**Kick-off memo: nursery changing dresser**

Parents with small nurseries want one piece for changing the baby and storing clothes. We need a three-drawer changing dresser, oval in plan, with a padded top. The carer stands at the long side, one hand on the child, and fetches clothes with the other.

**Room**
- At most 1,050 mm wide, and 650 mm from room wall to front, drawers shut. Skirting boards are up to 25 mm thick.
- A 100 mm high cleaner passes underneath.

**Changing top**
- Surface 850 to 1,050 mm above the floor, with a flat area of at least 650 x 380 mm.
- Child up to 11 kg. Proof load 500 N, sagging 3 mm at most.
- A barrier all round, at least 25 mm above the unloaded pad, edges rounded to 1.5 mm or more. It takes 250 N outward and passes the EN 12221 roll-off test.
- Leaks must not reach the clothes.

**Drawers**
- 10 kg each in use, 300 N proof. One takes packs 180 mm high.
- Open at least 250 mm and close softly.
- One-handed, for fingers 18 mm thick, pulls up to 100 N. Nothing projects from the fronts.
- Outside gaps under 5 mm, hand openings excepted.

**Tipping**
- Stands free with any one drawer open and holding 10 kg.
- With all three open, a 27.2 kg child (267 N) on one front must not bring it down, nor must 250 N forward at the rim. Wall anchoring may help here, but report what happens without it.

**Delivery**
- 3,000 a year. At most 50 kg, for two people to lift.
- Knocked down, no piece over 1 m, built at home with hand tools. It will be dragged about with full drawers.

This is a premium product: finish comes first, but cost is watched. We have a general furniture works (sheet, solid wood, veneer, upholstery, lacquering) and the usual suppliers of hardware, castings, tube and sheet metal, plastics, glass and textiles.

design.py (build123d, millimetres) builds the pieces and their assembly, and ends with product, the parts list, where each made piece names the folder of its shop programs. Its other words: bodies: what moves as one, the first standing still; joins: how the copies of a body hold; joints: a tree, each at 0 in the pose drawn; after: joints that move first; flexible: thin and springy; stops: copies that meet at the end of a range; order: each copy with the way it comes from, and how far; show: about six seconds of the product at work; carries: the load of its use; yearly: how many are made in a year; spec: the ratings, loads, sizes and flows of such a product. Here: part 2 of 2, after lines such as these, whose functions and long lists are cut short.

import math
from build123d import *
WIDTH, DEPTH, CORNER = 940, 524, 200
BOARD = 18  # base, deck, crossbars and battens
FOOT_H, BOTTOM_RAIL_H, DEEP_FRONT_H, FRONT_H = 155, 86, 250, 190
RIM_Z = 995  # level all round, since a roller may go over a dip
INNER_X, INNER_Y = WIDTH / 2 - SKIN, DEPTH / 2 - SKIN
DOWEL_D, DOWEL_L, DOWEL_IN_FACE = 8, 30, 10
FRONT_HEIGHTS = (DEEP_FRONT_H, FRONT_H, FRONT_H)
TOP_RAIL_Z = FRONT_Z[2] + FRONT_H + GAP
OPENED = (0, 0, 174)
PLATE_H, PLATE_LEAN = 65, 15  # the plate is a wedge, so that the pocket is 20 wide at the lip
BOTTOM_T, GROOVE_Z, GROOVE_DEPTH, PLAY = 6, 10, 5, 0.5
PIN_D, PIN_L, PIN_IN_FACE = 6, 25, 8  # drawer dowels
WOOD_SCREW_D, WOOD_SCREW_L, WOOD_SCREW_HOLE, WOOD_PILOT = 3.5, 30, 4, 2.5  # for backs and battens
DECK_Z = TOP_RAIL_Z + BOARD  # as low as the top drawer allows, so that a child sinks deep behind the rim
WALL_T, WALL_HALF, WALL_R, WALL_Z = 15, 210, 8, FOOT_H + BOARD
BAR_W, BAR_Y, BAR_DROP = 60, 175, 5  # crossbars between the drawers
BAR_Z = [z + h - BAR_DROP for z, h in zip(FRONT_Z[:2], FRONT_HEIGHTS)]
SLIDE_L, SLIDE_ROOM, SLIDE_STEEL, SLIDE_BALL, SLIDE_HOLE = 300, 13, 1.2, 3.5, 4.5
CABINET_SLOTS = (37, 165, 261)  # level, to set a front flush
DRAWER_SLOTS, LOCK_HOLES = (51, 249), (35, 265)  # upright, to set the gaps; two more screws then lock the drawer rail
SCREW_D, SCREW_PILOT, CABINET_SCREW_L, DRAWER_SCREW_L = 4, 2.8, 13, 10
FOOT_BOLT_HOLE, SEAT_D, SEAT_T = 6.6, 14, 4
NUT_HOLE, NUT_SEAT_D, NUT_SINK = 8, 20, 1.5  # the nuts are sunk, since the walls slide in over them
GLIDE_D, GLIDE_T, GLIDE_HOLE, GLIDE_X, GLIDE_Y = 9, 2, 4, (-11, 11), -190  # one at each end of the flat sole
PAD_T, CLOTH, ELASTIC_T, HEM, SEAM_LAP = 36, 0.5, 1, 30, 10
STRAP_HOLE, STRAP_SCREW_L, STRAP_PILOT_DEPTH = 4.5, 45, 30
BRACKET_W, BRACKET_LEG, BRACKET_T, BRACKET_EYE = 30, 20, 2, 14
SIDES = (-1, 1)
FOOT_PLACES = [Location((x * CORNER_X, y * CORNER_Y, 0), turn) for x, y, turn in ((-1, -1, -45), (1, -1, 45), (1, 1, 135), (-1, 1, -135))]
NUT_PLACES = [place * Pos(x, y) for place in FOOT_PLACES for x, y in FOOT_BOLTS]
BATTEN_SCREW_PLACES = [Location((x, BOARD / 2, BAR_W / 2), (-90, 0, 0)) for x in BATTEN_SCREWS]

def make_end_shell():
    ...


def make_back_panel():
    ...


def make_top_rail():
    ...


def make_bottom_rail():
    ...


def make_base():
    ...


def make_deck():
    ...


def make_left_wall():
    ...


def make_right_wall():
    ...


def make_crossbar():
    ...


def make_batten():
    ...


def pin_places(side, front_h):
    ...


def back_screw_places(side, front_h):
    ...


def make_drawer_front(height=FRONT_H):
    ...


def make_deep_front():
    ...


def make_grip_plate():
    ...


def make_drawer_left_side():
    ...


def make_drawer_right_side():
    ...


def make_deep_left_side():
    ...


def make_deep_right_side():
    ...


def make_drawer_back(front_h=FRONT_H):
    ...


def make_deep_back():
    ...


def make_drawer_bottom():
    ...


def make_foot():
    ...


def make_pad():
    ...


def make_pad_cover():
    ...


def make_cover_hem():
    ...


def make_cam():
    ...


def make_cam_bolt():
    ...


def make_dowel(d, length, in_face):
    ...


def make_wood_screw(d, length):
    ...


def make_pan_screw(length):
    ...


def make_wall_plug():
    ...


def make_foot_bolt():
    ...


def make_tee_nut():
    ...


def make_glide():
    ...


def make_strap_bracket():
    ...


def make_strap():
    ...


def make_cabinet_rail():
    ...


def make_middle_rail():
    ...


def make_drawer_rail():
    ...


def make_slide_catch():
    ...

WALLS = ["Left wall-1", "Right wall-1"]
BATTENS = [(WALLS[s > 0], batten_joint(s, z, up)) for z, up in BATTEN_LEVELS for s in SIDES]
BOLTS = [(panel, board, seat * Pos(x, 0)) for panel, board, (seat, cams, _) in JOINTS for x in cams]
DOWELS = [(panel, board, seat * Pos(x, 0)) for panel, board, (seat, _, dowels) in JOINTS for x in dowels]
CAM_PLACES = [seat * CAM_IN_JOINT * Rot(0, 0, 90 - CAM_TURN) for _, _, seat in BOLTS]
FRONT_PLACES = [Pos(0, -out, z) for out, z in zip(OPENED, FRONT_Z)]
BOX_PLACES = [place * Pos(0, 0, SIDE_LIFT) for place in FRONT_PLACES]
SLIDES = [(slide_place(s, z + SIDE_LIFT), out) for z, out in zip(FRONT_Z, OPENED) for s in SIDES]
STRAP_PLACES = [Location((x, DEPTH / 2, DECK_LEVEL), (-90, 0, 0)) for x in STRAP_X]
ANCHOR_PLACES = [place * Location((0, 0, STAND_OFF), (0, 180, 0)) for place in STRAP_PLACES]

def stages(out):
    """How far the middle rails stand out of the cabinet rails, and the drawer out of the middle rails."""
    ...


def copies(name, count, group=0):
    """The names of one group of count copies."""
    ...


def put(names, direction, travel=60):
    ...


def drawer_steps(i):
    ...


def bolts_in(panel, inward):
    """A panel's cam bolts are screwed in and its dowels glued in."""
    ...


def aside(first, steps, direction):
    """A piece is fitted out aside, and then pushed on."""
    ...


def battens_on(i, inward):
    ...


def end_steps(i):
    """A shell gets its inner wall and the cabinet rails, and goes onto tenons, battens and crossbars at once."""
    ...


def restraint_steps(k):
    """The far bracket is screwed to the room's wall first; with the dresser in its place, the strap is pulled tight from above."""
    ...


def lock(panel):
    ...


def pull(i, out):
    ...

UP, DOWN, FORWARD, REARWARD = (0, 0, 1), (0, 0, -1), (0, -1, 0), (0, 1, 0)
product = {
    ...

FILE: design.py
    "order": [  # the carcass is put together lying on its back
        {"put": ["Back panel-1"]}, bolts_in("Back panel-1", FORWARD),
        *aside("Base-1", [put(copies("Tee nut", 12), UP), *battens_on(0, UP)], FORWARD), *aside("Deck-1", battens_on(1, DOWN), FORWARD), *lock("Back panel-1"),
        *[step for rail in ("Bottom rail-1", "Top rail-1") for step in aside(rail, [bolts_in(rail, REARWARD)], FORWARD) + lock(rail)],
        *end_steps(0), put(copies("Crossbar", 2), (1, 0, 0), WIDTH), *lock(WALLS[0]), *end_steps(1), *lock(WALLS[1]),
        put(copies("Foot", 4), DOWN), put(copies("Foot bolt", 12), DOWN, 200), put(copies("Glide", 8), DOWN),
        *restraint_steps(1), *restraint_steps(2),
        *[step for i in range(3) for step in drawer_steps(i)],
        # The elastic hem is sewn to the cover first, and the two are then stretched over the pad
        {"group": "covered pad", "steps": [{"put": ["Pad-1"]}, put(["Pad cover-1"], UP), put(["Cover hem-1"], DOWN)]},
        put(["@covered pad"], UP, 120),
    ],
    "show": [pull(2, 0), pull(1, SLIDE_L), pull(1, 0), pull(0, SLIDE_L), pull(0, 0), pull(2, OPENED[2])],
    "carries": [{"on": ["Deck-1"], "newtons": 500}, {"on": copies("Drawer bottom", 3), "newtons": 300}],
    "spec": {"size": [WIDTH, None, RIM_Z], "loads": [{"on": "Top rail-1", "newtons": 250, "way": FORWARD, "at": [0, -INNER_Y, RIM_Z - 10]}]},
}

if __name__ == "__main__":
    shell, bar, batten, foot, glide = make_end_shell(), make_crossbar(), make_batten(), make_foot(), make_glide()
    front, plate, bottom = make_drawer_front(), make_grip_plate(), make_drawer_bottom()
    left, right, back = make_drawer_left_side(), make_drawer_right_side(), make_drawer_back()
    cabinet_rail, middle_rail, drawer_rail, catch = make_cabinet_rail(), make_middle_rail(), make_drawer_rail(), make_slide_catch()
    cam, cam_bolt, tee_nut, foot_bolt = make_cam(), make_cam_bolt(), make_tee_nut(), make_foot_bolt()
    dowel, pin = make_dowel(DOWEL_D, DOWEL_L, DOWEL_IN_FACE), make_dowel(PIN_D, PIN_L, PIN_IN_FACE)
    cabinet_screw, drawer_screw, wood_screw = make_pan_screw(CABINET_SCREW_L), make_pan_screw(DRAWER_SCREW_L), make_wood_screw(WOOD_SCREW_D, WOOD_SCREW_L)
    strap, bracket, strap_screw, plug = make_strap(), make_strap_bracket(), make_pan_screw(STRAP_SCREW_L), make_wall_plug()
    boxes = [(place, s, h) for place, h in zip(BOX_PLACES, FRONT_HEIGHTS) for s in SIDES]
    assembly = Compound(children=[
        Location((0, 0, FOOT_H)) * make_base(),  # Base-1
        Location((0, 0, DECK_Z - BOARD)) * make_deck(),  # Deck-1
        Location((0, 0, WALL_Z)) * make_left_wall(),  # Left wall-1
        Location((0, 0, WALL_Z)) * make_right_wall(),  # Right wall-1
        *[Location((0, BAR_Y, z)) * bar for z in BAR_Z],  # Crossbar
        *[seat * batten for _, (seat, _, _) in BATTENS],  # Batten
        *[seat * place * wood_screw for _, (seat, _, _) in BATTENS for place in BATTEN_SCREW_PLACES],  # Batten screw
        *[Location((0, 0, FOOT_H), turn) * shell for turn in (180, 0)],  # End shell
        Location((0, 0, FOOT_H)) * make_back_panel(),  # Back panel-1
        Location((0, 0, FOOT_H)) * make_bottom_rail(),  # Bottom rail-1
        Location((0, 0, TOP_RAIL_Z)) * make_top_rail(),  # Top rail-1
        *[seat * cam_bolt for _, _, seat in BOLTS],  # Cam bolt
        *[place * cam for place in CAM_PLACES],  # Cam
        *[seat * dowel for _, _, seat in DOWELS],  # Dowel
        *[place * foot for place in FOOT_PLACES],  # Foot
        *[place * Pos(x, GLIDE_Y) * glide for place in FOOT_PLACES for x in GLIDE_X],  # Glide
        *[place * Pos(0, 0, WALL_Z - NUT_SINK) * tee_nut for place in NUT_PLACES],  # Tee nut
        *[place * Location((0, 0, FOOT_H - SEAT_T), (180, 0, 0)) * foot_bolt for place in NUT_PLACES],  # Foot bolt
        FRONT_PLACES[0] * make_deep_front(),  # Deep front-1
        BOX_PLACES[0] * make_deep_left_side(),  # Deep left side-1
        BOX_PLACES[0] * make_deep_right_side(),  # Deep right side-1
        BOX_PLACES[0] * make_deep_back(),  # Deep back-1
        *[place * front for place in FRONT_PLACES[1:]],  # Drawer front
        *[place * left for place in BOX_PLACES[1:]],  # Drawer left side
        *[place * right for place in BOX_PLACES[1:]],  # Drawer right side
        *[place * back for place in BOX_PLACES[1:]],  # Drawer back
        *[place * Pos(0, 0, GROOVE_Z) * bottom for place in BOX_PLACES],  # Drawer bottom
        *[place * Location((0, -INNER_Y, h), (PLATE_LEAN, 0, 0)) * plate for place, h in zip(FRONT_PLACES, FRONT_HEIGHTS)],  # Grip plate
        *[place * seat * pin for place, s, h in boxes for seat in pin_places(s, h)],  # Drawer dowel
        *[place * seat * wood_screw for place, s, h in boxes for seat in back_screw_places(s, h)],  # Back screw
        *[place * cabinet_rail for place, _ in SLIDES],  # Cabinet rail
        *[place * Pos(stages(out)[0], 0) * middle_rail for place, out in SLIDES],  # Middle rail
        *[place * Pos(out, 0) * drawer_rail for place, out in SLIDES],  # Drawer rail
        *[place * Pos(out, 0) * catch for place, out in SLIDES],  # Slide catch
        *[place * Pos(-x, 0, SLIDE_STEEL) * cabinet_screw for place, _ in SLIDES for x in CABINET_SLOTS],  # Cabinet rail screw
        *[place * Location((out - x, 0, SLIDE_ROOM - SLIDE_STEEL), (180, 0, 0)) * drawer_screw for place, out in SLIDES for x in DRAWER_SLOTS + LOCK_HOLES],  # Drawer rail screw
        *[place * bracket for place in STRAP_PLACES + ANCHOR_PLACES],  # Strap bracket
        *[place * Pos(0, 0, BRACKET_T) * strap_screw for place in STRAP_PLACES + ANCHOR_PLACES],  # Strap screw
        *[place * plug for place in ANCHOR_PLACES],  # Wall plug
        *[place * strap for place in STRAP_PLACES],  # Wall strap

        Location((0, 0, DECK_Z)) * make_cover_hem(),  # Cover hem-1
        Location((0, 0, DECK_Z + ELASTIC_T)) * make_pad(),  # Pad-1
        Location((0, 0, DECK_Z + ELASTIC_T)) * make_pad_cover(),  # Pad cover-1
    ])
